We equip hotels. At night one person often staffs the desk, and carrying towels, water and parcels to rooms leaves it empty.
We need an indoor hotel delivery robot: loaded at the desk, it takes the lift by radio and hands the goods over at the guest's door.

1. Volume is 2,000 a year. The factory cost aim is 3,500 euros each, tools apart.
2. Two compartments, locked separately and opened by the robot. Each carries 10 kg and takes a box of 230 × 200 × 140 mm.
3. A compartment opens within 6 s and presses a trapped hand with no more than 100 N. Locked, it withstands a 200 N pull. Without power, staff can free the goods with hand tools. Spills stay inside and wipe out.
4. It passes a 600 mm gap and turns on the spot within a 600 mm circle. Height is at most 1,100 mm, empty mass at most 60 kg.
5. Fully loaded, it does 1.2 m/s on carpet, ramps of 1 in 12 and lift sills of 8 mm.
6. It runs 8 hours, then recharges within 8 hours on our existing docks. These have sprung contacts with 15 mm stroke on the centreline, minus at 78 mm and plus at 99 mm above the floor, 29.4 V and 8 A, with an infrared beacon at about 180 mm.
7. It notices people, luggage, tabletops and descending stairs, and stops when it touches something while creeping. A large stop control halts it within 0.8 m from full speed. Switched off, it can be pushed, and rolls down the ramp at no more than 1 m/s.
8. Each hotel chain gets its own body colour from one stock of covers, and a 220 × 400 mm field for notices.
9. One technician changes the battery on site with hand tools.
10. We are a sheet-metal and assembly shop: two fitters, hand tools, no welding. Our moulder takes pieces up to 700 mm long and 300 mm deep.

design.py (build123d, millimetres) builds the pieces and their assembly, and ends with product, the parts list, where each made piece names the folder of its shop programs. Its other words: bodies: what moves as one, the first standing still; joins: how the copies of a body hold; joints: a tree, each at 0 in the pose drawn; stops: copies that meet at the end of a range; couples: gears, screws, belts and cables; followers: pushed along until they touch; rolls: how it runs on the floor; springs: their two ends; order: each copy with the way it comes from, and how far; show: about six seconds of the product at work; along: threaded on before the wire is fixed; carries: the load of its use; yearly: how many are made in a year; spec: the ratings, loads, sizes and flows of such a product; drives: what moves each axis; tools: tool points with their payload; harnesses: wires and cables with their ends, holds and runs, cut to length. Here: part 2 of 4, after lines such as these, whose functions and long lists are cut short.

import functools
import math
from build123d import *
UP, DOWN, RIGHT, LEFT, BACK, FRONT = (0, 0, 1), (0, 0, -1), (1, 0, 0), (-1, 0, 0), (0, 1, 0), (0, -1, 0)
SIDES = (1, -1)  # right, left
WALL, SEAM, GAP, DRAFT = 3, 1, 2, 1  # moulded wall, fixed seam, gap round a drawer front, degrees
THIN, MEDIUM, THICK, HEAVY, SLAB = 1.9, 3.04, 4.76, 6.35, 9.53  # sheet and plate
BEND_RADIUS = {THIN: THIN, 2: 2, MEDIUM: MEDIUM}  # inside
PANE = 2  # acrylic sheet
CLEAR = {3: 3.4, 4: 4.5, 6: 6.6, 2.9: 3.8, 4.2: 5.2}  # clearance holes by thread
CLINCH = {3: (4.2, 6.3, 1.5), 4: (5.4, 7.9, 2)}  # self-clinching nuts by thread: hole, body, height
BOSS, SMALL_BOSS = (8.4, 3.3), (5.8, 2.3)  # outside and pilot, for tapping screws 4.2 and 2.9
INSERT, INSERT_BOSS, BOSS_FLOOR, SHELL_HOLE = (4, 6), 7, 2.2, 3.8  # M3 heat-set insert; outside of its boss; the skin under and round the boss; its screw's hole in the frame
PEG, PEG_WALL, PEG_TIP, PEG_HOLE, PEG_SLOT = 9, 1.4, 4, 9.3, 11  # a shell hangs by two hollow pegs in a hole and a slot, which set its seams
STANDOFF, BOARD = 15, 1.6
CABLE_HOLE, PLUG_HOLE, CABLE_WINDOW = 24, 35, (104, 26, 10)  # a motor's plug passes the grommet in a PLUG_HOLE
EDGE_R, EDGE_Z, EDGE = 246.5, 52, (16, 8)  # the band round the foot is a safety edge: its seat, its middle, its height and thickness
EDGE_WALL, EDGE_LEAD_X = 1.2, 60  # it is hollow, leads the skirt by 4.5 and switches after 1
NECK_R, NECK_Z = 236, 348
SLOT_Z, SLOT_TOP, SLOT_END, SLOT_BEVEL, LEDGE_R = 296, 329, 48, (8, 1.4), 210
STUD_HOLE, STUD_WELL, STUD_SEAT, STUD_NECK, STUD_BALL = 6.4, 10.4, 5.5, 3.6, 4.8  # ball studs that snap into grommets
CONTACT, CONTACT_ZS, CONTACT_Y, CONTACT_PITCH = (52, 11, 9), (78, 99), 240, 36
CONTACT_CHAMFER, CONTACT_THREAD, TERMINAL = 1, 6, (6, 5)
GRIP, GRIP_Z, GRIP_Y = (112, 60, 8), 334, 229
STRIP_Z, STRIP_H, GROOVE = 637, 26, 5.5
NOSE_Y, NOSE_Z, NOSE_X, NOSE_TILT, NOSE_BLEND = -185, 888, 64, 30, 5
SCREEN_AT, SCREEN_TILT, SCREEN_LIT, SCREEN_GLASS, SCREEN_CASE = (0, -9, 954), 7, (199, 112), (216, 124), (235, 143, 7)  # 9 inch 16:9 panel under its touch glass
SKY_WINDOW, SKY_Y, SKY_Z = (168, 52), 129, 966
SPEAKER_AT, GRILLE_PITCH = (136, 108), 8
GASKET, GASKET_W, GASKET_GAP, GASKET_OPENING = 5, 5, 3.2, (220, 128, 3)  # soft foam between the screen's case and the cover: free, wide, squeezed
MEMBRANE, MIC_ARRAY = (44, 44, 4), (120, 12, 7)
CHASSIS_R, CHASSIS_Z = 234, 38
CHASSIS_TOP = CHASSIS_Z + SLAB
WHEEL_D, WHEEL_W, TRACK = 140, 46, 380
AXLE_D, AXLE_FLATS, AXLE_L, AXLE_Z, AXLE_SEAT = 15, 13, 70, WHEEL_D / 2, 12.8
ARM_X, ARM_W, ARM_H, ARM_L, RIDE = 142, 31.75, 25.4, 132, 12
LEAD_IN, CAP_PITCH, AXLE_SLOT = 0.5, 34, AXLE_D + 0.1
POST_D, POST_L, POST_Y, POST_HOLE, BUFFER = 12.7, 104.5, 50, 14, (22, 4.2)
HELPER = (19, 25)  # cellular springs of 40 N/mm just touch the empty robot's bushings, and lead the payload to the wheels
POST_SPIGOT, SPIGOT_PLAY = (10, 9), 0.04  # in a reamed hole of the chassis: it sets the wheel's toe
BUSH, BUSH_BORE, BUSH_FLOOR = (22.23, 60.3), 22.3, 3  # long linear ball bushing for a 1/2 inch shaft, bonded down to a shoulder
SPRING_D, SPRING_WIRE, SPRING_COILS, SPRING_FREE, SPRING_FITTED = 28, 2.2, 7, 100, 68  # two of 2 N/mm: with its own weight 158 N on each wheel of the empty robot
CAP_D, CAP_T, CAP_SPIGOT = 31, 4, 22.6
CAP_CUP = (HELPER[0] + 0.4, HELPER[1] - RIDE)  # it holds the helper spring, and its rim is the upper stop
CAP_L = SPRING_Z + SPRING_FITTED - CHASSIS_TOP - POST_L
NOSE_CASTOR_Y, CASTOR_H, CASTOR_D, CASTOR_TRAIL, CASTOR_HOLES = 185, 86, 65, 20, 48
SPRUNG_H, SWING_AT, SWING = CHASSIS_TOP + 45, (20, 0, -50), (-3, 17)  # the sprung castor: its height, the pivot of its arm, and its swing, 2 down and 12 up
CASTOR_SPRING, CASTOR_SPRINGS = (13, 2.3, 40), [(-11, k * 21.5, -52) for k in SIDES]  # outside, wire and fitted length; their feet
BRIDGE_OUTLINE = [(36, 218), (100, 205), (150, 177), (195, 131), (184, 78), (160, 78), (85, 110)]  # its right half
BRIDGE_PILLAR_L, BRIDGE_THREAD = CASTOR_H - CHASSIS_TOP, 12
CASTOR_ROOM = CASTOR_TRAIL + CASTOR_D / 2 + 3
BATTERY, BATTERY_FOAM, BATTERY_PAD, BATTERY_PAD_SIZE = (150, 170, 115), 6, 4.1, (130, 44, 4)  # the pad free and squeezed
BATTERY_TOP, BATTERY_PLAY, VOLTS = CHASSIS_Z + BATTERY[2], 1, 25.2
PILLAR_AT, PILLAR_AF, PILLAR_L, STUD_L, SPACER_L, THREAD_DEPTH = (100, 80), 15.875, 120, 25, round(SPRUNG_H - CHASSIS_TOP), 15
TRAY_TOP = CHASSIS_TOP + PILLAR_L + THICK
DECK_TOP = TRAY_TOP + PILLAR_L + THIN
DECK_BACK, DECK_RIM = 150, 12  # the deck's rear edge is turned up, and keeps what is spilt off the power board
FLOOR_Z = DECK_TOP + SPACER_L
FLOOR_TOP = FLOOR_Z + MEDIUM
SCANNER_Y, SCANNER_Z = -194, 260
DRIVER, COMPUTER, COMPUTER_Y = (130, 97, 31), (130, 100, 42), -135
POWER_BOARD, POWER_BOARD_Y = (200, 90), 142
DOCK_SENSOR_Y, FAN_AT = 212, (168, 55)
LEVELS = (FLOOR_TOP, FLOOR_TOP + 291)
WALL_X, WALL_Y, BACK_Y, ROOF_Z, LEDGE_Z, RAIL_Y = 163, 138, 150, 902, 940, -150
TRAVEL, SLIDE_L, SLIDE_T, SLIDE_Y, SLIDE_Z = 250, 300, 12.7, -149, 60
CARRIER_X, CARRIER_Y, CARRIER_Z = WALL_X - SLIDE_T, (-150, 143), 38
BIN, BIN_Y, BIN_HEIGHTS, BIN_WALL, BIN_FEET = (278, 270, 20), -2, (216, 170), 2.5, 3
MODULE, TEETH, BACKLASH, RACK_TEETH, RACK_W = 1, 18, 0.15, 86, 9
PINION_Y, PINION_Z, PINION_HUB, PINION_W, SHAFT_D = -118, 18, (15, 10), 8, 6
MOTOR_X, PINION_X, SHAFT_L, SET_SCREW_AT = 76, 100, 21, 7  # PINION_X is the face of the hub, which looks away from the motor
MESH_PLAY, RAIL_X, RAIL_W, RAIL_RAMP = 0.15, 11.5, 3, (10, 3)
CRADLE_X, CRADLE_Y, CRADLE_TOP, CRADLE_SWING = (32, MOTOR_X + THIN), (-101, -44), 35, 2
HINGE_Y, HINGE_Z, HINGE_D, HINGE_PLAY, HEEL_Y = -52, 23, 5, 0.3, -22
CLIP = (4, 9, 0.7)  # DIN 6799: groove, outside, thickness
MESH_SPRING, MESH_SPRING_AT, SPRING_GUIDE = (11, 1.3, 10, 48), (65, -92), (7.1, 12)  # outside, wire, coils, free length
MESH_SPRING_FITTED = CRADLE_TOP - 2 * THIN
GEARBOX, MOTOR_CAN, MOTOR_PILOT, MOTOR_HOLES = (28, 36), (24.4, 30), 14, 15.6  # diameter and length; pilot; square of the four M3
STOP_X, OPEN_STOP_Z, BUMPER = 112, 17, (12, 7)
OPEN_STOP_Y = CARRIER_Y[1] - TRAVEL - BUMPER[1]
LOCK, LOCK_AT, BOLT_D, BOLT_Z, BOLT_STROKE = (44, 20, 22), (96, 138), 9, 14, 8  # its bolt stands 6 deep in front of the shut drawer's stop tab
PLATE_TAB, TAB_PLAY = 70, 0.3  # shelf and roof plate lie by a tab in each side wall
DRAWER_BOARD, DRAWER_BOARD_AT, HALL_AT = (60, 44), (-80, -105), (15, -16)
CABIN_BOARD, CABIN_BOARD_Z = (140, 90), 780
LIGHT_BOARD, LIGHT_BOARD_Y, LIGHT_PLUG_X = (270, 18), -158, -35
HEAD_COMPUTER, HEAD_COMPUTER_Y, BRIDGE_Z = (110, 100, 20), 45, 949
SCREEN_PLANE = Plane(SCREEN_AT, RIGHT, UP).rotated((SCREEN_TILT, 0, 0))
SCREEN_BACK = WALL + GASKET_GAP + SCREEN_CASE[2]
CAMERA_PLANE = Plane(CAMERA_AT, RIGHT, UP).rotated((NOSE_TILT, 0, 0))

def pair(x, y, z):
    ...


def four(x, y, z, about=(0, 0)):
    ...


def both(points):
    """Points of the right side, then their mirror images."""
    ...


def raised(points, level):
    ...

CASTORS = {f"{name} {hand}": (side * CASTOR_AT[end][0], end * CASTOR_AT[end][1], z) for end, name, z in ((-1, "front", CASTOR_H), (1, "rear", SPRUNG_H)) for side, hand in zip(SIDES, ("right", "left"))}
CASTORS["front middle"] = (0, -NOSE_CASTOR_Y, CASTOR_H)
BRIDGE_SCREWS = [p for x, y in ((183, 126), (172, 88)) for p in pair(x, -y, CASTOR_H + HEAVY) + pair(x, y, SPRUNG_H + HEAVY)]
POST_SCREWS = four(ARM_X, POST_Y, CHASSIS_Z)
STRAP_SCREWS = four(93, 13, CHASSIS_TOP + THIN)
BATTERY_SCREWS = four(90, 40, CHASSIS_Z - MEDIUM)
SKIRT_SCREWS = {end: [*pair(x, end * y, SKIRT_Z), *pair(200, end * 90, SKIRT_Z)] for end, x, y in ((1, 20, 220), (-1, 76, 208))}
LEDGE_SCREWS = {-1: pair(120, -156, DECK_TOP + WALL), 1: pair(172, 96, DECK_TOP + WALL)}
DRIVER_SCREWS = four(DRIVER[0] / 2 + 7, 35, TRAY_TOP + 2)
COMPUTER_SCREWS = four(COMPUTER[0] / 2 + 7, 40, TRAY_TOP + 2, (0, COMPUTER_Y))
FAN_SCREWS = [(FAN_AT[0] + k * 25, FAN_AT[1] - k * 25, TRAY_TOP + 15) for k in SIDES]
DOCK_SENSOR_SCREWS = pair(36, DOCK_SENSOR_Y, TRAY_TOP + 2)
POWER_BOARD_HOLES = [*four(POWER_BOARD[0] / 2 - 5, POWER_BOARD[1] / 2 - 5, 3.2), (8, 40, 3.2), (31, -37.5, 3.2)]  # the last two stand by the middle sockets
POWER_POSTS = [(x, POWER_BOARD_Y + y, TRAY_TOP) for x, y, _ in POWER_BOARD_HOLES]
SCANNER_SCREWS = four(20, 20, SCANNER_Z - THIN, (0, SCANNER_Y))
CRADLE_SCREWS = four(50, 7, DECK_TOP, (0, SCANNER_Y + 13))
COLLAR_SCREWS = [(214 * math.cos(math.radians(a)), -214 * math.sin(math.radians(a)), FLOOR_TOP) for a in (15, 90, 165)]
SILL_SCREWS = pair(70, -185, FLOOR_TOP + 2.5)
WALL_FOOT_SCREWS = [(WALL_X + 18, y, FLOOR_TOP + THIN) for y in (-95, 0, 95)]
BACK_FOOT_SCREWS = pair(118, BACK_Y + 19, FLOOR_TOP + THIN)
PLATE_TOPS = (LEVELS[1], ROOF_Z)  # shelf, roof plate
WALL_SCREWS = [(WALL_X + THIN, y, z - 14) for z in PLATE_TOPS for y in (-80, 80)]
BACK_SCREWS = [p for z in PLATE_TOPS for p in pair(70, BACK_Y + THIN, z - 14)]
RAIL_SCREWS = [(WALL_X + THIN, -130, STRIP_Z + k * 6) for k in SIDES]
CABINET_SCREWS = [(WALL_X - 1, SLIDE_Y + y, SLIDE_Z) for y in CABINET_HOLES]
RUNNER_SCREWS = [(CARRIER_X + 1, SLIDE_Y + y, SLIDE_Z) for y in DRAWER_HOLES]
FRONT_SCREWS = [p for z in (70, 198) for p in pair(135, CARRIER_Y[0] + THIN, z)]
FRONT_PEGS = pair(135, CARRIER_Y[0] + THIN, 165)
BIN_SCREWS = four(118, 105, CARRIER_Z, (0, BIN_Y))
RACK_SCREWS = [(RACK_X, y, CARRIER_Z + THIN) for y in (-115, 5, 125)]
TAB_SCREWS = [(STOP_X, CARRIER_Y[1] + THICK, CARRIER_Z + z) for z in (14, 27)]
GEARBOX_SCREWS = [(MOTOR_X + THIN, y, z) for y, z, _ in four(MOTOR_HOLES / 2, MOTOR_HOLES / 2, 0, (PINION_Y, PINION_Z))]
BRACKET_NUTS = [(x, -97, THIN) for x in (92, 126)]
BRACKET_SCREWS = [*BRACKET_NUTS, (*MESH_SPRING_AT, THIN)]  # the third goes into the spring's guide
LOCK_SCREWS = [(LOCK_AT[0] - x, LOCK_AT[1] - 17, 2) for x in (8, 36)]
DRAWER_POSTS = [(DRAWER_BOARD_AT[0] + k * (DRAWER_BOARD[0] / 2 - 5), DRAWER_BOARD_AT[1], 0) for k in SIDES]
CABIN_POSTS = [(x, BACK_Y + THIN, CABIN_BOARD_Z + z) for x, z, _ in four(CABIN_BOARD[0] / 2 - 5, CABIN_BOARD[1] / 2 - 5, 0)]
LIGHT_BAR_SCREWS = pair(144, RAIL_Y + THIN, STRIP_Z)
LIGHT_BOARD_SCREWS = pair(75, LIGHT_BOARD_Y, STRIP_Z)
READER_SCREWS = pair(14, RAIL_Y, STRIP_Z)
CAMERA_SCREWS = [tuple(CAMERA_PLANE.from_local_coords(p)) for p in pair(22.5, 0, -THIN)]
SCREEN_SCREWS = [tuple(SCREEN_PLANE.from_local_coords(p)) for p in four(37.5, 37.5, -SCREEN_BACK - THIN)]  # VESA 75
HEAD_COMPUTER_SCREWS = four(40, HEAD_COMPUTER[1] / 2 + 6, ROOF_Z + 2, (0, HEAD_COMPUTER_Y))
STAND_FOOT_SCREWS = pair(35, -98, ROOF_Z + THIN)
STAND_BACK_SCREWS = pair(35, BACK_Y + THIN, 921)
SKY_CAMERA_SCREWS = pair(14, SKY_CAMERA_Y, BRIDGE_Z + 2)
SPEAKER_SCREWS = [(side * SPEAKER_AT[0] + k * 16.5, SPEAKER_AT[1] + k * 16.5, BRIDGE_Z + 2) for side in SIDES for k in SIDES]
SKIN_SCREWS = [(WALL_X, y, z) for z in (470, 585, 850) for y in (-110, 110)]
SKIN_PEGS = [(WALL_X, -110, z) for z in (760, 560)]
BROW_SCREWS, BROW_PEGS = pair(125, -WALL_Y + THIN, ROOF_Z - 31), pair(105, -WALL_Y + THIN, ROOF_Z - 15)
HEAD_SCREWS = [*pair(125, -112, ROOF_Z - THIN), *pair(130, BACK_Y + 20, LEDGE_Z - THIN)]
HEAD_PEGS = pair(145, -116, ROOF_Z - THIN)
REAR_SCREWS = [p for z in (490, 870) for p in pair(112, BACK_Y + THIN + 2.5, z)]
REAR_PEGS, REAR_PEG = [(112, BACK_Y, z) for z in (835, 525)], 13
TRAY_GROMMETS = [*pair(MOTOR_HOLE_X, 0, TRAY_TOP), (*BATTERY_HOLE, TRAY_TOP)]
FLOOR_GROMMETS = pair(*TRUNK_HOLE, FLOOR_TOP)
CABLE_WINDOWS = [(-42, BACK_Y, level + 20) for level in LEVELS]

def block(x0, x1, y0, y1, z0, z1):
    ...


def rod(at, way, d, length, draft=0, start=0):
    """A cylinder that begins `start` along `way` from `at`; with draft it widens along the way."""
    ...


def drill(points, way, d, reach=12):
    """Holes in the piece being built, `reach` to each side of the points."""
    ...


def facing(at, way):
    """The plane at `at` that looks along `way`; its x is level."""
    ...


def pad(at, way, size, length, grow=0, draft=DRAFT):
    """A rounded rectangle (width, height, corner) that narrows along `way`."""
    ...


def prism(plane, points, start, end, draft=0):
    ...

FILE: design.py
def make_screen_gasket():
    """Drawn free, in the middle of its gap; case and cover together squeeze it by 36%."""
    with BuildPart() as gasket:
        with BuildSketch():
            offset(RectangleRounded(*GASKET_OPENING), GASKET_W)
            RectangleRounded(*GASKET_OPENING, mode=Mode.SUBTRACT)
        extrude(amount=GASKET)
    return gasket.part


def make_head_window():
    with BuildPart() as window:
        with BuildSketch():
            SlotOverall(*SKY_WINDOW)
        extrude(amount=PANE)
    return window.part


# ---------------------------------------------------------------- sheet metal

MID = THIN / 2  # the middle of thin sheet lies this far under its face
SETBACK = 2 * THIN + 1  # a plate ends this far inside the outer face of its flange


def bent(plane, corners, start, end, thickness=THIN):
    """A bent strip; `corners` follow the middle of the sheet, and it runs from `start` to `end` along the third axis."""
    axis = Vector(*[abs(v) for v in plane.z_dir])
    with BuildPart() as strip:
        with BuildSketch(plane.offset(start * axis.dot(plane.z_dir))):
            with BuildLine():
                FilletPolyline(*corners, radius=BEND_RADIUS[thickness] + thickness / 2)
            trace(line_width=thickness)
        extrude(amount=end - start, dir=axis)
    return strip.part


def hat(half, foot, top, bottom):
    """The corners of a hat section."""
    return [(-foot, bottom), (-half, bottom), (-half, top), (half, top), (half, bottom), (foot, bottom)]


def windows(points, way, size):
    add([pad(Vector(p) - Vector(way) * 6, way, size, 12, draft=0) for p in points], mode=Mode.SUBTRACT)


def nut_holes(points, way, thread):
    """Holes for clinch nuts: the sheet is too thin to tap."""
    drill(points, way, CLINCH[thread][0])


def peg_holes(points, way, grow=0):
    """A hole for a shell's first peg, and for the second a slot that points at it."""
    hole, slot = map(Vector, points)
    drill([hole], way, PEG_HOLE + grow, 3)
    with BuildPart() as cutter:
        with BuildSketch(Plane(slot, hole - slot, way)):
            SlotOverall(PEG_SLOT + grow, PEG_HOLE + grow)
        extrude(amount=3, both=True)
    add(cutter.part, mode=Mode.SUBTRACT)


def tie_bridges(points, way, slot=3.2):
    """Two slots with a bar between them, for a cable tie."""
    windows([Vector(p) + Vector(k * (2.4 + slot / 2), 0, 0) for p in points for k in SIDES], way, (slot, 7, 1))


TRAY_TIES = [(130, y, TRAY_TOP) for y in (10, -70)] + [(-130, y, TRAY_TOP) for y in (-60, 30, 115)]
BACK_TIES = {cable: [(x, BACK_Y + THIN, z) for z in heights] for cable, x, heights in
             (("trunk", 84, (420, 520, 600)), ("network", -84, (420, 520, 600, 730, 860)), ("drawer", -66, (600, 520, 420)), ("head", 76, (865,)))}
DRAWER_TIES = [(DRAWER_BOARD_AT[0], y, 0) for y in (110, 0)]
MOTOR_TIES = [(18, -58, 0)]
SHELF_TIES = [(x, y, LEVELS[1]) for x in (LIGHT_PLUG_X, 0) for y in (110, 15, -80)]


def make_chassis():
    with BuildPart() as plate:
        with BuildSketch(Plane.XY.offset(CHASSIS_Z)):
            Circle(CHASSIS_R)
            with Locations(*[p[:2] for p in CASTORS.values()]):
                Circle(CASTOR_ROOM, mode=Mode.SUBTRACT)
            with Locations(*[Location((x, y), math.degrees(math.atan2(y, x))) for x, y, _ in CASTORS.values()]):  # open to the rim
                Rectangle(70, 70, align=(Align.MIN, Align.CENTER), mode=Mode.SUBTRACT)
            RectangleRounded(BATTERY[0] + 2 * BATTERY_PLAY, BATTERY[1] + 2 * (2 * BATTERY_PLAY + MEDIUM), 5, mode=Mode.SUBTRACT)  # the battery goes in from below
            with GridLocations(TRACK + 46, 0, 2, 1):
                RectangleRounded(100, WHEEL_D + 8, 6, mode=Mode.SUBTRACT)
            with GridLocations(2 * ARM_X + 20, 0, 2, 1):  # the axle caps dip through
                RectangleRounded(60, 64, 6, mode=Mode.SUBTRACT)
        extrude(amount=SLAB)
        drill(four(*PILLAR_AT, CHASSIS_Z) + [(x, y, CHASSIS_Z) for x, y, _ in BRIDGE_SCREWS], UP, CLEAR[6])
        drill(POST_SCREWS, UP, POST_SPIGOT[0])
        drill(STRAP_SCREWS + BATTERY_SCREWS + SKIRT_SCREWS[1] + SKIRT_SCREWS[-1], UP, 4, 20)
    return plate.part


def make_castor_bridge():
    """Drawn at the rear; turned half round it is the front one, so it has the holes of all five castors."""
    with BuildPart() as bridge:
        with BuildSketch() as plan:
            Polygon(*[(-x, y) for x, y in BRIDGE_OUTLINE], *BRIDGE_OUTLINE[::-1], align=None)
            fillet(plan.vertices(), 8)
        extrude(amount=HEAVY)
        drill([p for x, y, _ in CASTORS.values() for p in four(CASTOR_HOLES / 2, CASTOR_HOLES / 2, 0, (x, abs(y)))], UP, 6)
        drill([(x, y, 0) for x, y, _ in BRIDGE_SCREWS if y > 0], UP, CLEAR[6])
    return bridge.part


def make_axle_cap():
    with BuildPart() as cap:
        with BuildSketch():
            RectangleRounded(30, CAP_PITCH + 18, 4)
            with GridLocations(0, CAP_PITCH, 1, 2):
                Circle(CLEAR[6] / 2, mode=Mode.SUBTRACT)
        extrude(amount=SLAB)
    return cap.part


def make_battery_tray():
    """Screwed under the chassis; it lifts the battery against the pad of the strap."""
    end = BATTERY[1] / 2 + BATTERY_PLAY + MEDIUM / 2
    with BuildPart() as tray:
        add(bent(Plane.YZ, [(-end, 30), (-end, MEDIUM / 2), (end, MEDIUM / 2), (end, 30)], -65, 65, MEDIUM))
        add(pad((0, 0, 0), UP, (204, 110, 8), MEDIUM, draft=0))
        drill(raised(BATTERY_SCREWS, -CHASSIS_Z), UP, CLEAR[4])
    return tray.part


def make_battery_strap():
    with BuildPart() as strap:
        add(bent(Plane.XZ, hat(BATTERY[0] / 2 + BATTERY_PLAY + MID, 102, BATTERY_TOP + BATTERY_PAD + MID, CHASSIS_TOP + MID), -23, 23))
        drill(STRAP_SCREWS, UP, CLEAR[4])
    return strap.part


def make_battery_pad():
    with BuildPart() as cushion:
        with BuildSketch():
            RectangleRounded(*BATTERY_PAD_SIZE)
        extrude(amount=BATTERY_FOAM)
    return cushion.part


def make_electronics_tray():
    with BuildPart() as tray:
        with BuildSketch(Plane.XY.offset(TRAY_TOP)):
            Circle(226)
            with Locations((100, 232), (-100, 232)):  # the dock's wires come up here
                RectangleRounded(104, 80, 8, mode=Mode.SUBTRACT)
            with Locations((0, -240)):
                Rectangle(300, 80, mode=Mode.SUBTRACT)
        extrude(amount=-THICK)  # thick enough to tap, and to spread the heat of driver and computer
        drill(four(*PILLAR_AT, TRAY_TOP), UP, CLEAR[6])
        drill(DRIVER_SCREWS + COMPUTER_SCREWS + FAN_SCREWS, UP, 4, 25)
        drill(POWER_POSTS + DOCK_SENSOR_SCREWS, UP, 3)
        drill(TRAY_GROMMETS, UP, PLUG_HOLE)
        drill([(*FAN_AT, TRAY_TOP)], UP, 56)
        tie_bridges(TRAY_TIES, UP, 5)
    return tray.part


def make_scanner_deck():
    with BuildPart() as deck:
        with BuildSketch(Plane.XY.offset(DECK_TOP)):
            Circle(LEDGE_R - 1)
            with Locations((0, SCANNER_Y - 8)):
                RectangleRounded(64, 80, 8, mode=Mode.SUBTRACT)
            with Locations((0, DECK_BACK - SETBACK)):  # the trunk passes behind
                Rectangle(400, 100, align=(Align.CENTER, Align.MIN), mode=Mode.SUBTRACT)
        extrude(amount=-THIN)
        add(bent(Plane.YZ, [(DECK_BACK - 20, DECK_TOP - MID), (DECK_BACK - MID, DECK_TOP - MID), (DECK_BACK - MID, DECK_TOP + DECK_RIM)], -146, 146))
        drill(four(*PILLAR_AT, DECK_TOP), UP, CLEAR[6])
        nut_holes(LEDGE_SCREWS[1] + LEDGE_SCREWS[-1], UP, 4)
        drill(CRADLE_SCREWS, UP, CLEAR[4])
    return deck.part


def make_scanner_cradle():
    with BuildPart() as cradle:
        add(bent(Plane.XZ, hat(35, 58, SCANNER_Z - MID, DECK_TOP - THIN - MID), SCANNER_Y - 2, SCANNER_Y + 28))
        add(pad((0, SCANNER_Y - 3, SCANNER_Z), DOWN, (56, 50, 5), THIN, draft=0))
        drill(SCANNER_SCREWS, UP, CLEAR[3])
        nut_holes(CRADLE_SCREWS, UP, 4)
    return cradle.part


def drawer_seats(level):
    """Holes and tie bridges for one drawer's drive and lock."""
    drill(raised(BRACKET_SCREWS, level), UP, CLEAR[4])
    nut_holes(raised(LOCK_SCREWS, level), UP, 4)
    tie_bridges(raised(DRAWER_TIES + MOTOR_TIES, level), UP)


def make_cabin_floor():
    with BuildPart() as floor:
        with BuildSketch(Plane.XY.offset(FLOOR_Z)):
            Circle(NECK_R - 6)
            with Locations((0, GRIP_Y + 13)):
                Rectangle(300, 40, mode=Mode.SUBTRACT)
        extrude(amount=MEDIUM)
        drill(four(*PILLAR_AT, FLOOR_Z), UP, CLEAR[6])
        nut_holes(both(WALL_FOOT_SCREWS) + BACK_FOOT_SCREWS + SILL_SCREWS, UP, 4)
        drill(raised(DRAWER_POSTS, LEVELS[0]), UP, 3)
        drill(COLLAR_SCREWS, UP, CLEAR[2.9])
        drill(FLOOR_GROMMETS, UP, CABLE_HOLE)
        drawer_seats(LEVELS[0])
    return floor.part


def make_side_wall():
    """Drawn on the right; turned half round it is the left one."""
    with BuildPart() as wall:
        with BuildSketch(Plane.YZ.offset(WALL_X)):
            with Locations((0, FLOOR_TOP + SETBACK)):
                RectangleRounded(2 * WALL_Y, ROOF_Z - FLOOR_TOP - SETBACK, 4, align=(Align.CENTER, Align.MIN))
        extrude(amount=THIN)
        add(bent(Plane.XZ, [(WALL_X + MID, FLOOR_TOP + 20), (WALL_X + MID, FLOOR_TOP + MID), (WALL_X + 27, FLOOR_TOP + MID)], -108, 108))
        windows([(WALL_X, 0, z) for z in (520, 785)], RIGHT, (150, 100, 20))
        with Locations(*[(WALL_X, 0, top - MID + TAB_PLAY / 2) for top in PLATE_TOPS]):
            Box(3 * THIN, PLATE_TAB + TAB_PLAY, THIN + TAB_PLAY, mode=Mode.SUBTRACT)
        drill(WALL_FOOT_SCREWS, UP, CLEAR[4])
        drill(WALL_SCREWS + [(x, k * y, z) for x, y, z in RAIL_SCREWS for k in SIDES], RIGHT, CLEAR[4])
        drill(SKIN_SCREWS, RIGHT, SHELL_HOLE)
        for k in SIDES:
            peg_holes([(x, k * y, z) for x, y, z in SKIN_PEGS], RIGHT)
        nut_holes([p for level in LEVELS for p in raised(CABINET_SCREWS, level)], RIGHT, 4)
    return wall.part


def in_flange(points, top):
    return [p for p in points if 0 < top - p[2] < 23]


def flanged_plate(top, front):
    """A plate between the side walls, with a tab at each side, and flanges turned down beside these and at its back."""
    add(block(SETBACK - WALL_X, WALL_X - SETBACK, front + SETBACK, BACK_Y - SETBACK, top - THIN, top))
    tab = [(WALL_X + THIN, -PLATE_TAB / 2), (WALL_X + THIN + 2, 2 - PLATE_TAB / 2), (WALL_X + THIN + 2, PLATE_TAB / 2 - 2), (WALL_X + THIN, PLATE_TAB / 2)]
    add(prism(Plane.XY, tab + [(-x, -y) for x, y in tab], top - THIN, top))
    for span in ((-118, -PLATE_TAB / 2 - 5), (PLATE_TAB / 2 + 5, 118)):
        add(bent(Plane.XZ, [(MID - WALL_X, top - 23), (MID - WALL_X, top - MID), (WALL_X - MID, top - MID), (WALL_X - MID, top - 23)], *span))
    add(bent(Plane.YZ, [(BACK_Y - 20, top - MID), (BACK_Y - MID, top - MID), (BACK_Y - MID, top - 23)], -140, 140))
    nut_holes(in_flange(both(WALL_SCREWS), top), RIGHT, 4)
    nut_holes(in_flange(BACK_SCREWS, top), BACK, 4)


def make_shelf():
    top, front = LEVELS[1], 2 - WALL_Y
    with BuildPart() as shelf:
        flanged_plate(top, front)
        add(bent(Plane.YZ, [(front + 20, top - MID), (front + MID, top - MID), (front + MID, top - 23)], -155, 155))  # stiffens the seat of the drive
        drawer_seats(LEVELS[1])
        nut_holes(raised(DRAWER_POSTS, LEVELS[1]), UP, 3)
        tie_bridges(SHELF_TIES, UP)
    return shelf.part


def make_roof_plate():
    tip = CAMERA_PLANE.from_local_coords((0, -8, -MID))
    root = tip.Y + (ROOF_Z - MID - tip.Z) / math.tan(math.radians(NOSE_TILT))
    with BuildPart() as roof:
        flanged_plate(ROOF_Z, -WALL_Y)
        add(block(-50, 50, -200, root + 4, ROOF_Z - 5, ROOF_Z), mode=Mode.SUBTRACT)
        add(bent(Plane.YZ, [(root + 10, ROOF_Z - MID), (root, ROOF_Z - MID), (tip.Y, tip.Z)], -35, 35))  # tongue of the depth camera
        for side in SIDES:  # lugs of the brow
            add(bent(Plane.YZ, [(20 - WALL_Y, ROOF_Z - MID), (MID - WALL_Y, ROOF_Z - MID), (MID - WALL_Y, ROOF_Z - 38)], side * 114 - 21, side * 114 + 21))
        drill(BROW_SCREWS, BACK, SHELL_HOLE)
        peg_holes(BROW_PEGS, BACK)
        drill(CAMERA_SCREWS, CAMERA_PLANE.z_dir, CLEAR[3])
        drill(HEAD_SCREWS[:2], UP, SHELL_HOLE)
        peg_holes(HEAD_PEGS, UP)
        nut_holes(STAND_FOOT_SCREWS, UP, 4)
        nut_holes(HEAD_COMPUTER_SCREWS, UP, 3)
    return roof.part


def make_back_wall():
    half = [(144, FLOOR_TOP + SETBACK), (144, LEDGE_Z - SETBACK), (118, LEDGE_Z - SETBACK), (118, ROOF_Z - 2), (48, ROOF_Z - 2), (48, 931)]
    y = BACK_Y + MID
    with BuildPart() as wall:
        add(prism(Plane.XZ, half + [(-x, z) for x, z in half[::-1]], -BACK_Y - THIN, -BACK_Y))
        for side in SIDES:
            add(bent(Plane.YZ, [(y, FLOOR_TOP + 12), (y, FLOOR_TOP + MID), (y + 27, FLOOR_TOP + MID)], side * 116 - 22, side * 116 + 22))
            add(bent(Plane.YZ, [(y, LEDGE_Z - 12), (y, LEDGE_Z - MID), (y + 27, LEDGE_Z - MID)], side * 131 - 11, side * 131 + 11))
        windows([(STOP_X, y, level + 48) for level in LEVELS], BACK, (28, 64, 4))  # the stop tabs are fitted through these
        windows(CABLE_WINDOWS, BACK, CABLE_WINDOW)
        windows([(LOCK_AT[0] - LOCK[0] - 9, y, level + 20) for level in LEVELS], BACK, (40, 24, 8))  # without power, a finger draws the lock's knob through this
        peg_holes(REAR_PEGS, BACK, REAR_PEG - PEG)
        drill(BACK_FOOT_SCREWS, UP, CLEAR[4])
        drill(HEAD_SCREWS[2:], UP, SHELL_HOLE)
        drill(BACK_SCREWS + STAND_BACK_SCREWS, BACK, CLEAR[4])
        nut_holes(REAR_SCREWS, BACK, 4)
        nut_holes(CABIN_POSTS, BACK, 3)
        tie_bridges(sum(BACK_TIES.values(), []), BACK)
    return wall.part


def make_light_rail():
    x = WALL_X - MID
    with BuildPart() as rail:
        add(bent(Plane.XY, [(-x, -122), (-x, RAIL_Y + MID), (x, RAIL_Y + MID), (x, -122)], STRIP_Z - 13, STRIP_Z + 13))
        nut_holes(both(RAIL_SCREWS), RIGHT, 4)
        drill(LIGHT_BAR_SCREWS, BACK, CLEAR[2.9])
        drill(READER_SCREWS, BACK, CLEAR[3])
        drill([(0, RAIL_Y, STRIP_Z), (LIGHT_PLUG_X, RAIL_Y, STRIP_Z)], BACK, 15)
    return rail.part


def make_screen_stand():
    """Carries the screen on its slope, and speakers and ceiling camera on its level part."""
    slope = math.tan(math.radians(SCREEN_TILT))
    on = SCREEN_PLANE.from_local_coords((0, 0, -SCREEN_BACK - MID))
    leg, level = -80, BRIDGE_Z - MID
    with BuildPart() as stand:
        add(bent(Plane.YZ, [(-107, ROOF_Z + MID), (leg, ROOF_Z + MID), (leg, on.Z + (leg - on.Y) * slope), (on.Y + (level - on.Z) / slope, level), (BACK_Y - MID, level), (BACK_Y - MID, 912)], -48, 48))
        add(pad((0, SPEAKER_AT[1], BRIDGE_Z), DOWN, (2 * SPEAKER_AT[0] + 48, 48, 6), THIN, draft=0))
        drill(STAND_FOOT_SCREWS, UP, CLEAR[4])
        nut_holes(STAND_BACK_SCREWS, BACK, 4)
        drill(SCREEN_SCREWS, SCREEN_PLANE.z_dir, CLEAR[4])
        drill(pair(*SPEAKER_AT, BRIDGE_Z), UP, 37)
        nut_holes(SPEAKER_SCREWS + SKY_CAMERA_SCREWS, UP, 3)
    return stand.part


def make_drawer_carrier():
    """A pan whose cheeks rise to carry the drawer's front."""
    x, z, top, (front, back) = CARRIER_X - MID, CARRIER_Z + MID, 210, CARRIER_Y
    with BuildPart() as carrier:
        add(bent(Plane.XZ, [(-x, top), (-x, z), (x, z), (x, top)], front + SETBACK, back - SETBACK))
        with BuildSketch(Plane.YZ) as cheek:
            Polygon((front - 20, 0), (back - SETBACK, 0), (back - SETBACK, SLIDE_Z + 20), (0, SLIDE_Z + 20), (front + 35, top), (front - 20, top), align=None)
            fillet(cheek.vertices(), 10)
        extrude(amount=CARRIER_X + 1, both=True, mode=Mode.INTERSECT)
        add([bent(Plane.XY, [(side * x, front + 15), (side * x, front + MID), (side * (x - 26), front + MID)], CARRIER_Z + 18, top) for side in SIDES])
        add(bent(Plane.YZ, [(front + MID, CARRIER_Z + 16), (front + MID, z), (back - MID, z), (back - MID, CARRIER_Z + 36)], -140, 140))
        windows([(-15, 0, z)], UP, (130, 170, 20))
        nut_holes(both(RUNNER_SCREWS), RIGHT, 4)
        drill(FRONT_SCREWS, BACK, SHELL_HOLE)
        peg_holes(FRONT_PEGS, BACK)
        nut_holes(TAB_SCREWS, BACK, 4)
        drill(BIN_SCREWS, UP, CLEAR[4.2])
        drill(RACK_SCREWS, UP, CLEAR[3])
    return carrier.part


def make_stop_tab():
    with BuildPart() as tab:
        with BuildSketch():
            with Locations((0, 3)):
                RectangleRounded(24, 62, 3)
            with Locations(*[(0, z - CARRIER_Z) for _, _, z in TAB_SCREWS]):
                Circle(CLEAR[4] / 2, mode=Mode.SUBTRACT)
        extrude(amount=THICK)
    return tab.part


def make_motor_bracket():
    """A foot with two lugs, on which the cradle swings, and an upright for the bumper of the open stop."""
    left, right = CRADLE_X[0] + THIN + HINGE_PLAY, MOTOR_X - HINGE_PLAY
    front, back, end = OPEN_STOP_Y - THIN + SETBACK, PINION_Y + 36, STOP_X + 22
    with BuildPart() as bracket:
        with BuildSketch() as foot:
            Polygon((left + SETBACK, CRADLE_Y[0]), (right + 8, CRADLE_Y[0]), (right + 8, front), (end, front), (end, back), (right - SETBACK, back), (right - SETBACK, HEEL_Y - 9),
                    (right + 6, HEEL_Y - 9), (right + 6, HEEL_Y + 3), (left + SETBACK, HEEL_Y + 3), align=None)
            fillet(foot.vertices(), 1.5)
        extrude(amount=THIN)
        add(bent(Plane.XZ, [(left + MID, HINGE_Z + 6), (left + MID, MID), (right - MID, MID), (right - MID, HINGE_Z + 6)], HINGE_Y - 10, HINGE_Y + 10))
        add(bent(Plane.YZ, [(OPEN_STOP_Y - MID, OPEN_STOP_Z + 8), (OPEN_STOP_Y - MID, MID), (OPEN_STOP_Y + 12, MID)], STOP_X - BUMPER[0] / 2, STOP_X + 20))
        drill([(left, HINGE_Y, HINGE_Z), (right, HINGE_Y, HINGE_Z)], RIGHT, HINGE_D + 0.1, 3)
        drill([(*MESH_SPRING_AT, 0)], UP, SPRING_GUIDE[0])
        nut_holes(BRACKET_NUTS, UP, 4)
        drill([(PILLAR_AT[0], -PILLAR_AT[1], 0)], UP, 13)  # clears the screw of a pillar
    return bracket.part


def make_motor_cradle():
    """A channel over the spring. Its long cheek carries the motor, and has a heel that lands on the bracket when the drawer is out."""
    (left, right), top = CRADLE_X, CRADLE_TOP - SETBACK
    heel = THIN + (HEEL_Y - HINGE_Y) * math.sin(math.radians(CRADLE_SWING))
    with BuildPart() as cradle:
        add(bent(Plane.XZ, [(left + MID, HINGE_Z - 7), (left + MID, CRADLE_TOP - MID), (right - MID, CRADLE_TOP - MID), (right - MID, HINGE_Z - 7)], *CRADLE_Y))
        with BuildSketch(Plane.YZ.offset(MOTOR_X)) as cheek:
            Polygon((PINION_Y - 13, top), (PINION_Y - 13, 5.5), (HEEL_Y - 14, 5.5), (HEEL_Y - 6, heel), (HEEL_Y, heel), (HEEL_Y, 12), (CRADLE_Y[1] + 2, top), align=None)
            fillet(cheek.vertices().group_by(Axis.X)[0], 3)
        extrude(amount=THIN)
        drill([(right, PINION_Y, PINION_Z)], RIGHT, MOTOR_PILOT + 0.1)
        drill(GEARBOX_SCREWS, RIGHT, CLEAR[3])
        drill([(x, HINGE_Y, HINGE_Z) for x in CRADLE_X], RIGHT, HINGE_D + 0.1, 3)
        drill([(*MESH_SPRING_AT, CRADLE_TOP)], UP, SPRING_GUIDE[0], 3)
    return cradle.part


# ---------------------------------------------------------------- machined and moulded pieces inside

def make_suspension_arm():
    """A cross arm: the axle is clamped under its middle, and a ball bushing stands in each end."""
    with BuildPart() as arm:
        Box(ARM_W, ARM_L, ARM_H)
        with Locations(*[(0, k * POST_Y, ARM_H / 2) for k in SIDES]):
            CounterBoreHole(POST_HOLE / 2, BUSH_BORE / 2, ARM_H - BUSH_FLOOR)
        chamfer(arm.edges().filter_by(GeomType.CIRCLE).group_by(Axis.Z)[-1], LEAD_IN)
        with Locations((0, 0, -ARM_H / 2)):
            Box(ARM_W, AXLE_SLOT, 2 * AXLE_SEAT, mode=Mode.SUBTRACT)
        drill([(0, k * CAP_PITCH / 2, 0) for k in SIDES], UP, 6, ARM_H)
    return arm.part


def turned(points):
    with BuildPart() as body:
        with BuildSketch(Plane.XZ):
            Polygon(*points, align=None)
        revolve(axis=Axis.Z)
    return body.part


def blind_thread(z, way, deep=THREAD_DEPTH):
    """An M6 hole in the end of the piece being built."""
    add(turned([(r, z + way * depth) for r, depth in ((0, 0), (3, 0), (3, deep), (2.5, deep), (2.5, deep + 3), (0, deep + 4.5))]), mode=Mode.SUBTRACT)


def make_spring_post():
    """Its shoulder lies on z = 0."""
    r, spigot, long = POST_D / 2, (POST_SPIGOT[0] - SPIGOT_PLAY) / 2, POST_SPIGOT[1]
    with BuildPart() as post:
        add(turned([(0, -long), (spigot - LEAD_IN, -long), (spigot, LEAD_IN - long), (spigot, 0), (r, 0), (r, POST_L - LEAD_IN), (r - LEAD_IN, POST_L), (0, POST_L)]))
        blind_thread(-long, 1)
        blind_thread(POST_L, -1)
    return post.part

def make_spring_cap():
    r, cup, deep = CAP_SPIGOT / 2, CAP_CUP[0] / 2, CAP_CUP[1]
    return turned([(CLEAR[6] / 2, 0), (cup, 0), (cup, -deep), (r - LEAD_IN, -deep), (r, LEAD_IN - deep), (r, CAP_L), (CAP_D / 2, CAP_L), (CAP_D / 2, CAP_L + CAP_T), (CLEAR[6] / 2, CAP_L + CAP_T)])


def sleeve(bore, outside, length):
    return turned([(bore / 2, 0), (outside / 2, 0), (outside / 2, length), (bore / 2, length)])


def make_suspension_spring():
    return sleeve(SPRING_D - 2 * SPRING_WIRE, SPRING_D, SPRING_FITTED)


def make_mesh_spring():
    return sleeve(MESH_SPRING[0] - 2 * MESH_SPRING[1], MESH_SPRING[0], MESH_SPRING_FITTED)


def hexagon_bar(flats, length):
    with BuildPart() as bar:
        with BuildSketch():
            RegularPolygon(flats / 2, 6, major_radius=False)
        extrude(amount=length)
    return bar.part


def tapped_pillar(length, deep=THREAD_DEPTH):
    with BuildPart() as pillar:
        add(hexagon_bar(PILLAR_AF, length))
        blind_thread(0, 1, deep)
        blind_thread(length, -1, deep)
    return pillar.part


def make_bridge_pillar():
    return tapped_pillar(BRIDGE_PILLAR_L, BRIDGE_THREAD)


def make_pillar():
    return tapped_pillar(PILLAR_L)


def make_short_pillar():
    return tapped_pillar(SPACER_L)


def make_charging_strip():
    with BuildPart() as strip:
        with BuildSketch():
            SlotOverall(*CONTACT[:2])
        extrude(amount=CONTACT[2])
        chamfer(strip.edges().group_by(Axis.Z)[-1], CONTACT_CHAMFER)
        for p in [(0, 0, 0), *pair(CONTACT_PITCH / 2, 0, 0)]:
            add([rod(p, UP, 3, CONTACT_THREAD), rod(p, UP, 2.5, CONTACT_THREAD + 1)], mode=Mode.SUBTRACT)
    return strip.part


def make_pinion():
    pitch = MODULE * TEETH / 2
    ground, root, tip = pitch * math.cos(math.radians(20)), pitch - 1.25 * MODULE, pitch + MODULE + 0.1
    involute = lambda r: math.tan(math.acos(ground / r)) - math.acos(ground / r)
    gap = lambda r: (math.pi * MODULE / 2 + BACKLASH) / (2 * pitch) + involute(r) - involute(pitch)
    flank = [(r * math.cos(gap(r)), r * math.sin(gap(r))) for r in (ground, (ground + pitch) / 2, pitch, (pitch + tip) / 2, tip)]
    foot = (root * math.cos(gap(ground)), root * math.sin(gap(ground)))
    with BuildSketch() as space:
        with BuildLine():
            Polyline((root, 0), foot, flank[0])
            Spline(*flank)
            Polyline(flank[-1], (tip + 1, 0))
            mirror(about=Plane.XZ)
        make_face()
    with BuildPart() as pinion:
        add(rod((0, 0, 0), UP, *PINION_HUB))
        with BuildSketch(Plane.XY.offset(PINION_HUB[1])):
            Circle(pitch + MODULE)
            with PolarLocations(0, TEETH, 180 / TEETH):
                add(space.sketch, mode=Mode.SUBTRACT)
        extrude(amount=PINION_W)
        drill([(0, 0, 0)], UP, SHAFT_D, 20)
        add(rod((0, 0, SET_SCREW_AT), RIGHT, 3, 10), mode=Mode.SUBTRACT)  # set screw on the shaft's flat
    return pinion.part


RACK_H = CARRIER_Z - PINION_Z - MODULE * TEETH / 2 - MESH_PLAY  # from its back to the pitch line
RAIL_H = CARRIER_Z - PINION_Z - PINION_HUB[0] / 2
RACK_ENDS = (PINION_Y - 4.5 * math.pi * MODULE, PINION_Y + (RACK_TEETH - 4.5) * math.pi * MODULE)


def make_rack():
    """Its back lies on z = 0 and its teeth point down. The pinion's hub runs on the rail beside them."""
    lean, half = math.tan(math.radians(20)), math.pi * MODULE / 4 - 0.05
    tooth = [(-half - 1.25 * lean, 1.25), (-half + lean, -1), (half - lean, -1), (half + 1.25 * lean, 1.25)]
    teeth = [(PINION_Y + (k - 4) * math.pi * MODULE + y, z * MODULE - RACK_H) for k in range(RACK_TEETH) for y, z in tooth]
    (start, end), stations = RACK_ENDS, [y for _, y, _ in RACK_SCREWS]
    with BuildPart() as rack:
        add(prism(Plane.YZ, [(start - 1, 1), (start - 1, teeth[0][1]), *teeth, (end + 1, teeth[0][1]), (end + 1, 1)], -RACK_W, RACK_W))
        add(pad((0, (start + end) / 2, 0), DOWN, (RACK_W, end - start, 0.4), 15), mode=Mode.INTERSECT)
        ramp, rise = RAIL_RAMP  # it presses the cradle down as the drawer is put in
        add(pad((RAIL_X, (start + end + ramp) / 2, 0), DOWN, (RAIL_W, end + ramp - start, 0.4), RAIL_H))
        add(prism(Plane.YZ, [(end, -RAIL_H), (end + ramp, -RAIL_H), (end + ramp, rise - RAIL_H)], RAIL_X - RAIL_W, RAIL_X + RAIL_W), mode=Mode.SUBTRACT)
        add(pad((RAIL_X / 2, (start + end) / 2, 0), DOWN, (RAIL_X, end - start - 2, 0.4), 2.2))
        for a, b in zip([start - 1, *stations], [*stations, end + 1]):  # cored out between the screws
            add(pad((0, (a + b) / 2, 0), DOWN, (RACK_W - 4.4, b - a - 6.4, 1), 7.6), mode=Mode.SUBTRACT)
        add([rod((0, y, 0), DOWN, SMALL_BOSS[1], 8.1, -0.55) for y in stations], mode=Mode.SUBTRACT)
    return rack.part


def bin_body(height, inset):
    with BuildPart() as body:
        for z in (BIN_FEET + inset, height + inset):
            grow = z * math.tan(math.radians(DRAFT)) - inset
            with BuildSketch(Plane.XY.offset(z)):
                RectangleRounded(BIN[0] + 2 * grow, BIN[1] + 2 * grow, BIN[2] + grow)
        loft(ruled=True)
        fillet(body.edges().group_by(Axis.Z)[0], 8 - inset)
    return body.part


def cargo_bin(height):
    """A tub without a hole, which keeps what is spilt and is wiped out in place; it is screwed from below."""
    feet = [(x, y - BIN_Y, 0) for x, y, _ in BIN_SCREWS]
    with BuildPart() as tub:
        add(bin_body(height, 0) - bin_body(height, BIN_WALL))
        add([pad((0, y, 0), UP, (BIN[0] - 24, 1.5, 0.5), BIN_FEET + 1, draft=-DRAFT) for y in (-90, -55, -20, 20, 55, 90)])  # ribs under the floor
        add([rod(p, UP, 9, BIN_FEET + 1, DRAFT) for p in feet] + [rod((0, 0, 0), UP, 5.4, BIN_FEET + 1, DRAFT)])  # feet, and the stub of the sprue
        add([rod(p, UP, BOSS[0], 10, -3, BIN_FEET + 1) for p in feet])
        add([rod(p, UP, BOSS[1], 11.8, -0.55) for p in feet], mode=Mode.SUBTRACT)
    return tub.part


def make_lower_bin():
    return cargo_bin(BIN_HEIGHTS[0])


def make_upper_bin():
    return cargo_bin(BIN_HEIGHTS[1])


def circuit_board(size, holes):
    with BuildPart() as board:
        with BuildSketch():
            Rectangle(*size)
            for x, y, d in holes:
                with Locations((x, y)):
                    Circle(d / 2, mode=Mode.SUBTRACT)
        extrude(amount=BOARD)
    return board.part


def corner_holes(size):
    return four(size[0] / 2 - 5, size[1] / 2 - 5, 3.2)


DRAWER_BOARD_HOLES = pair(DRAWER_BOARD[0] / 2 - 5, 0, 3.2)
LIGHT_BOARD_HOLES = [(0, 0, 9), *pair(LIGHT_BOARD_SCREWS[0][0], 0, 3.2)]


# The nets of each socket, from pin 1 onward
PINS = {"battery": ("GND", "VBAT"), "drive": ("GND", "VDRIVE"), "dock": ("DOCK", "GND"), "computer": ("+12V", "GND", "CANH", "CANL"), "key": ("KEY", "+24V"),
        "bus": ("CANH", "CANL", "GND", "RUN"), "trunk": ("+24V", "GND", "CANH", "CANL", "STOP"), "beacon": ("+5V", "GND", "BEACON_TX", "BEACON_RX"), "fan": ("FAN_12V", "GND"),
        "phases": ("DRIVER_U", "V", "DRIVER_W", "U", "V", "W"), "edge": ("EDGE", "GND"),
        "stop": ("STOP_24V", "STOP"), "reader": ("READER_5V", "GND", "READER_TX", "READER_RX"), "light": ("+5V", "GND", "PIXELS"), "head": ("+12V", "GND", "CANH", "CANL"),
        "tape": ("TAPE_12V", "LED_TAPE"), "lamp": ("LAMP_12V", "LED_LAMP"), "drawer": ("DRAWER_24V", "GND", "IN1", "IN2", "SHUT", "OPEN", "AMPS", "LOCK_COIL"),
        "gear motor": ("MOTOR_A", "MOTOR_B"), "lock": ("DRAWER_24V", "LOCK_COIL"), "pod": ("POD_5V", "GND", "SCAN", "SPIN")}
# The cabin board's sockets: reference, series, place on the board, the edge that it looks over (+y is downward)
CABIN_SOCKETS = {"trunk": ("J1", "XH", 50, 38, "+y"), "stop": ("J2", "XH", 32, 38, "+y"), "reader": ("J3", "GH", 4, 41, "+y"), "light": ("J4", "PH", -10, 40, "+y"),
                 "upper drawer": ("J5", "PH", -29, 40, "+y"), "lower drawer": ("J6", "PH", -50, 40, "+y"), "head": ("J7", "XH", 50, -38, "-y"),
                 "right tape": ("J8", "PH", 65, 12, "+x"), "right lamp": ("J9", "GH", 66, -8, "+x"), "right pod": ("J10", "GH", 66, -22, "+x"),
                 "left tape": ("J11", "PH", -65, 12, "-x"), "left lamp": ("J12", "GH", -66, -8, "-x"), "left pod": ("J13", "GH", -66, -22, "-x")}


def own_nets(socket, prefix):
    """The nets of one of two like sockets on a board."""
    return [net if net in ("DRAWER_24V", "GND") else f"{prefix.upper()}_{net}" for net in PINS[socket]]


def make_power_board():
    return circuit_board(POWER_BOARD, POWER_BOARD_HOLES)


def make_cabin_board():
    return circuit_board(CABIN_BOARD, corner_holes(CABIN_BOARD))


def make_drawer_board():
    return circuit_board(DRAWER_BOARD, DRAWER_BOARD_HOLES)


def make_light_board():
    return circuit_board(LIGHT_BOARD, LIGHT_BOARD_HOLES)


# ---------------------------------------------------------------- bought units

def make_hub_stator():
    """The hub motor's fixed part; z points outward from the middle of the wheel."""
    with BuildPart() as stator:
        add(turned([(0, -20), (4, -20), (4, -AXLE_L), (7, -AXLE_L), (AXLE_D / 2, 0.5 - AXLE_L), (AXLE_D / 2, -11), (10, -11), (10, -3), (30, -3), (30, -11), (49.5, -11),
                    (49.5, 11), (30, 11), (30, 3), (10, 3), (10, 11), (AXLE_D / 2, 11), (AXLE_D / 2, 20), (0, 20)]))
        with PolarLocations(44, 18):  # winding slots
            Box(16, 3, 24, mode=Mode.SUBTRACT)
        add([block(-9, 9, k * AXLE_FLATS / 2, k * 9, -AXLE_L, ARM_X + ARM_W / 2 - TRACK / 2) for k in SIDES], mode=Mode.SUBTRACT)
    return stator.part


def make_hub_drum():
    return turned([(0, 23), (20, 23), (24, 20), (58, 20), (58, -17), (53, -17), (53, 16), (19, 16), (19, 11.5), (16, 11.5), (16, 20), (13, 20), (13, 21), (0, 21)])


def make_hub_magnets():
    return turned([(50, -11), (53, -11), (53, 11), (50, 11)])


def make_hub_cover():
    with BuildPart() as cover:
        add(turned([(8.5, -22), (20, -22), (24, -20), (58, -20), (58, -17), (19, -17), (19, -11.5), (16, -11.5), (16, -20), (13, -20), (13, -20.5), (8.5, -20.5)]))
        with Locations((0, 0, -20.8)), PolarLocations(54.5, 6):  # screw heads
            Cylinder(2.7, 1.6)
    return cover.part


def make_hub_tyre():
    with BuildPart() as tyre:
        Cylinder(WHEEL_D / 2, WHEEL_W)
        fillet(tyre.edges().filter_by(GeomType.CIRCLE), 7)
        Hole(58)
    return tyre.part


def make_hub_bearing():
    return sleeve(AXLE_D + 0.06, 32, 9)  # 6002-2RS


def make_castor_plate():
    with BuildPart() as plate:
        add(pad((0, 0, 0), DOWN, (60, 60, 5), 2, draft=0))
        drill(four(CASTOR_HOLES / 2, CASTOR_HOLES / 2, 0), UP, 6.2)
        add(turned([(0, -2), (14.4, -2), (18.4, -5.8), (4, -5.8), (4, -12.2), (5.8, -12.2), (3.6, -14), (0, -14)]))  # upper race and king pin
    return plate.part


def make_castor_fork():
    axle = (-CASTOR_TRAIL, 0, CASTOR_D / 2 - CASTOR_H)
    with BuildPart() as fork:
        add(bent(Plane.YZ, [(-13.5, -CASTOR_H), (-13.5, -11), (13.5, -11), (13.5, -CASTOR_H)], -40, 40, 2))
        add(prism(Plane.XZ, [(-20, -9), (20, -9), (20, -18), *[(axle[0] + x, axle[2] + z) for x, z in ((5, -7), (-4, -7), (-8, 0))]], -20, 20), mode=Mode.INTERSECT)
        add(turned([(0, -10), (20, -10), (18.4, -6), (0, -6)]))  # lower race
        drill([(0, 0, -8)], UP, 8.2, 6)
        add([rod(axle, BACK, 6, 36, start=-18), rod(axle, BACK, 10, 4, start=14.5), rod(axle, FRONT, 10, 4, start=14.5)])
    return fork.part


def swing_stop(angle):
    """Where the stop rivet of the sprung castor's arm stands."""
    return Vector(SWING_AT) + Vector(-13, 0, 0).rotate(Axis.Y, angle)


def make_sprung_castor_yoke():
    x, _, z = SWING_AT
    low, high = (swing_stop(angle) for angle in SWING)
    with BuildPart() as yoke:
        add(bent(Plane.YZ, [(-15.8, -SPRUNG_H), (-15.8, -11), (15.8, -11), (15.8, -SPRUNG_H)], -40, 40, 2))
        add(prism(Plane.XZ, [(-1, -9), (20, -9), (x + 7, z), (x + 4, z - 6), (-1, z - 6)], -20, 20), mode=Mode.INTERSECT)
        add([turned([(0, -10), (20, -10), (18.4, -6), (0, -6)]), block(-10, 0, -12, 12, -12, -10), pad((CASTOR_SPRINGS[0][0], 0, -12), UP, (13, 56, 6), 2, draft=0)])  # lower race, and the seat of the springs
        add([rod(p, UP, 8, 4, start=CASTOR_SPRING[2] - 3) for p in CASTOR_SPRINGS])
        drill([(0, 0, -8)], UP, 8.2, 6)
        drill([SWING_AT], BACK, 6.1, 20)
        drill([(low + high) / 2], BACK, 4 + (high - low).length, 20)
    return yoke.part


def make_sprung_castor_arm():
    axle = (-CASTOR_TRAIL, 0, CASTOR_D / 2 - SPRUNG_H)
    with BuildPart() as arm:
        with BuildSketch(Plane.XZ.offset(12.5), Plane.XZ.offset(-14.5)):
            SlotCenterPoint(((axle[0] + SWING_AT[0]) / 2, (axle[2] + SWING_AT[2]) / 2), axle[::2], 14)
        extrude(amount=2)
        add([rod(axle, BACK, 6, 36, start=-18), rod(SWING_AT, BACK, 6, 36, start=-18)])
        for way, foot in zip((BACK, FRONT), CASTOR_SPRINGS):
            add([rod(axle, way, 10, 4, start=14.5), rod(SWING_AT, way, 10, 1.4, start=17), rod(swing_stop(0), way, 4, 3, start=14)])
            add([pad((foot[0], foot[1] - way[1], foot[2]), DOWN, (13, 15, 2), 2, draft=0), rod(foot, UP, 8, 3)])
    return arm.part


def make_sprung_castor_spring():
    outside, wire, length = CASTOR_SPRING
    return sleeve(outside - 2 * wire, outside, length)


def make_castor_wheel():
    with BuildPart() as wheel:
        Cylinder(CASTOR_D / 2, 20)
        fillet(wheel.edges().filter_by(GeomType.CIRCLE), 3.2)
        with Locations((0, 0, 10), (0, 0, -10)):
            Cylinder(16.5, 12, mode=Mode.SUBTRACT)
        Cylinder(7.4, 24.6)
        Hole(3.1)
    return wheel.part


def make_ball_bushing():
    return sleeve(POST_D + 0.06, *BUSH)  # its rows of balls are left out


def d_section(inset):
    with BuildSketch() as section:
        with Locations((EDGE[1] / 2, 0)):
            Rectangle(EDGE[1] - 2 * inset, EDGE[0] - 2 * inset)
        fillet(section.vertices().group_by(Axis.X)[-1], 6 - inset)
    return section.sketch


def make_safety_edge():
    """Drawn at the rear; turned half round it is the front one. Its contact strips and end plugs are left out"""
    with BuildPart() as edge:
        with BuildSketch(Plane.XZ), Locations((EDGE_R, EDGE_Z)):
            for inset, mode in ((0, Mode.ADD), (EDGE_WALL, Mode.SUBTRACT)):
                add(d_section(inset), mode=mode)
        revolve(axis=Axis.Z)
        add(block(-300, 300, 2, 300, 0, 100), mode=Mode.INTERSECT)
    return edge.part


def make_ball_stud():
    neck, ball = STUD_NECK / 2, STUD_BALL / 2
    with BuildPart() as stud:
        add(turned([(0, -8), (0.3, -8), (1.45, -6), (1.45, 0), (neck, 0), (neck, 7), (ball, 8), (ball, 9.5), (1.2, 11.5), (0, 11.5)]))
        add(hexagon_bar(6, 1.5))
    return stud.part


def make_hatch_grommet():
    bore, r = STUD_NECK / 2, STUD_HOLE / 2
    return turned([(bore, -1.5), (r, -1.5), (r + 0.8, 0), (r, 0), (r, 2.5), (r + 1.3, 2.5), (r + 1.3, 4), (bore, 4)])


def make_rubber_buffer():
    return sleeve(POST_D - 0.3, *BUFFER)  # stretched onto its post


def make_helper_spring():
    return sleeve(POST_D + 0.1, *HELPER)


def grommet(hole, panel):
    r = hole / 2
    return turned([(r - 2, 1), (r - 1, 2), (r + 2.5, 2), (r + 2.5, 0), (r, 0), (r, -panel), (r + 1.2, -panel), (r - 1, -panel - 2), (r - 2, -panel - 1)])


def make_tray_grommet():
    return grommet(PLUG_HOLE, THICK)


def make_floor_grommet():
    return grommet(CABLE_HOLE, MEDIUM)


def make_edge_trim():
    with BuildPart() as trim:
        add(pad((0, 0, 0), UP, CABLE_WINDOW, THIN, draft=0))
        add([pad((0, 0, 0), DOWN, CABLE_WINDOW, 1.2, 1.2, 0), pad((0, 0, THIN), UP, CABLE_WINDOW, 1.2, 2, 0)])
        add(pad((0, 0, -2), UP, CABLE_WINDOW, 6, -1.5, 0), mode=Mode.SUBTRACT)
    return trim.part


def make_terminal_sleeve():
    return sleeve(3.2, *TERMINAL)


def make_clinch_nut(d):
    hole, body, high = CLINCH[d]
    return turned([(d / 2, -0.9), (hole / 2, -0.9), (hole / 2, 0), (body / 2, 0), (body / 2, high), (d / 2, high)])


def make_insert():
    return turned([(1.5, 0), (INSERT[0] / 2, 0), (INSERT[0] / 2, -INSERT[1]), (1.5, -INSERT[1])])


def make_spring_guide():
    """A self-clinching standoff. Its head, which sinks into the sheet and locks it there, is left out"""
    return sleeve(4, *SPRING_GUIDE)


HINGE_GRIP = CRADLE_X[1] - CRADLE_X[0] + 0.1


def make_hinge_pin():
    r, groove, end = HINGE_D / 2 - 0.02, CLIP[0] / 2, -HINGE_GRIP - 3
    wide = CLIP[2] + 0.05
    return turned([(0, 1.5), (4.5, 1.5), (4.5, 0), (r, 0), (r, -HINGE_GRIP), (groove, -HINGE_GRIP), (groove, -HINGE_GRIP - wide), (r, -HINGE_GRIP - wide), (r, end + LEAD_IN), (r - LEAD_IN, end), (0, end)])


def make_hinge_clip():
    with BuildPart() as clip:
        add(sleeve(*CLIP))
        add(prism(Plane.XY, [(0, -1.6), (5, -1.2), (5, 1.2), (0, 1.6)], 0, CLIP[2]), mode=Mode.SUBTRACT)
    return clip.part


def make_bumper():
    return turned([(0, 0), (BUMPER[0] / 2, 0), (BUMPER[0] / 2 - 1, -BUMPER[1]), (0, -BUMPER[1])])


def make_magnet():
    return turned([(0, 0), (5, 0), (5, 5), (0, 5)])


def make_standoff():
    with BuildPart() as standoff:
        add([hexagon_bar(5.5, STANDOFF), rod((0, 0, 0), DOWN, 3, 6)])
        add(rod((0, 0, STANDOFF), DOWN, 3, 8), mode=Mode.SUBTRACT)
    return standoff.part


# Sockets of the bought units, in each unit's own coordinates: plug, mouth, way out
PLUG_SIZES = {"Mini-Fit 2x5": (23, 10.4, 9), "XT60 2": (16, 8.6, 8), "JST PH 2": (6.4, 5, 4.5), "JST PH 4": (10.4, 5, 4.5), "JST XH 4": (13, 6.4, 5),
              "Micro-Fit 2x2": (7.6, 7.6, 6), "JST GH 4": (7, 4.8, 3), "JST GH 6": (9.4, 4.8, 3), "RJ45": (11.9, 6.9, 13), "USB-C": (12.6, 7, 6.5)}
SOCKETS = {
    "Servo driver": {"right": ("Mini-Fit 2x5", (36, 0, DRIVER[2]), UP), "left": ("Mini-Fit 2x5", (-36, 0, DRIVER[2]), UP),
                     "power": ("XT60 2", (0, 34, DRIVER[2]), UP), "bus": ("JST PH 4", (36, 34, DRIVER[2]), UP)},
    "Navigation computer": {"power": ("Micro-Fit 2x2", (COMPUTER[0] / 2, 10, 22), RIGHT), "net": ("RJ45", (-COMPUTER[0] / 2, 10, 22), LEFT), "scanner": ("JST GH 6", (0, 25, COMPUTER[2]), UP)},
    "Laser scanner": {"data": ("JST GH 6", (0, 30, 10), BACK)},
    "Dock sensor": {"data": ("JST PH 4", (0, 0, 14), UP)},
    "Code reader": {"data": ("JST GH 4", (0, 10, 5), BACK)},
    "Depth camera": {"data": ("USB-C", (45, 0, 10), RIGHT)},
    "Ceiling camera": {"data": ("JST GH 4", (0, -10, 5), FRONT)},
    "Microphone array": {"data": ("JST GH 4", (-MIC_ARRAY[0] / 2, 0, -MIC_ARRAY[2] / 2), LEFT)},
    "Touch screen": {"data": ("USB-C", (80, 0, -SCREEN_BACK - 5), RIGHT)},
    "Head computer": {"power": ("JST XH 4", (55, 36, 10), RIGHT), "right": ("JST PH 2", (55, 16, 10), RIGHT), "screen": ("USB-C", (55, -8, 10), RIGHT), "depth": ("USB-C", (55, -34, 10), RIGHT),
                      "net": ("RJ45", (-55, 32, 10), LEFT), "left": ("JST PH 2", (-55, 5, 10), LEFT), "sky": ("JST GH 4", (-55, -20, 10), LEFT), "voice": ("JST PH 4", (-55, -38, 10), LEFT)},
}


def sockets(unit):
    for plug, at, out in SOCKETS[unit].values():
        width, height, depth = PLUG_SIZES[plug]
        add(facing(at, out) * block(-width / 2, width / 2, -height / 2, height / 2, -depth, 0), mode=Mode.SUBTRACT)
        if plug == "XT60 2":
            add([facing(at, out) * rod(p, UP, 3.5, depth - 0.5) for p in pair(3.6, 0, -depth)])


def housing(size, corner=3):
    add(pad((0, 0, 0), UP, (*size[:2], corner), size[2], draft=0))


def flange(size, screws, about, thread):
    """A 2 mm mounting flange under a unit."""
    add(pad((0, 0, 0), UP, (*size, 2), 2, draft=0))
    drill([(x - about[0], y - about[1], 0) for x, y, _ in screws], UP, CLEAR[thread], 2)


def make_battery():
    with BuildPart() as pack:
        Box(*BATTERY, align=(Align.CENTER, Align.CENTER, Align.MIN))
        fillet(pack.edges(), 5)
    return pack.part


def make_servo_driver():
    with BuildPart() as unit:
        housing(DRIVER)
        flange((DRIVER[0] + 26, DRIVER[1] - 10), DRIVER_SCREWS, (0, 0), 4)
        with Locations((0, -32, DRIVER[2])), GridLocations(8, 0, 14, 1):  # fins
            Box(4, 34, 16, mode=Mode.SUBTRACT)
        sockets("Servo driver")
    return unit.part


def make_navigation_computer():
    with BuildPart() as unit:
        housing(COMPUTER)
        flange((COMPUTER[0] + 26, COMPUTER[1] - 8), COMPUTER_SCREWS, (0, COMPUTER_Y), 4)
        with Locations((0, -20, COMPUTER[2])), GridLocations(8, 0, 14, 1):  # fins
            Box(4, 62, 16, mode=Mode.SUBTRACT)
        sockets("Navigation computer")
    return unit.part
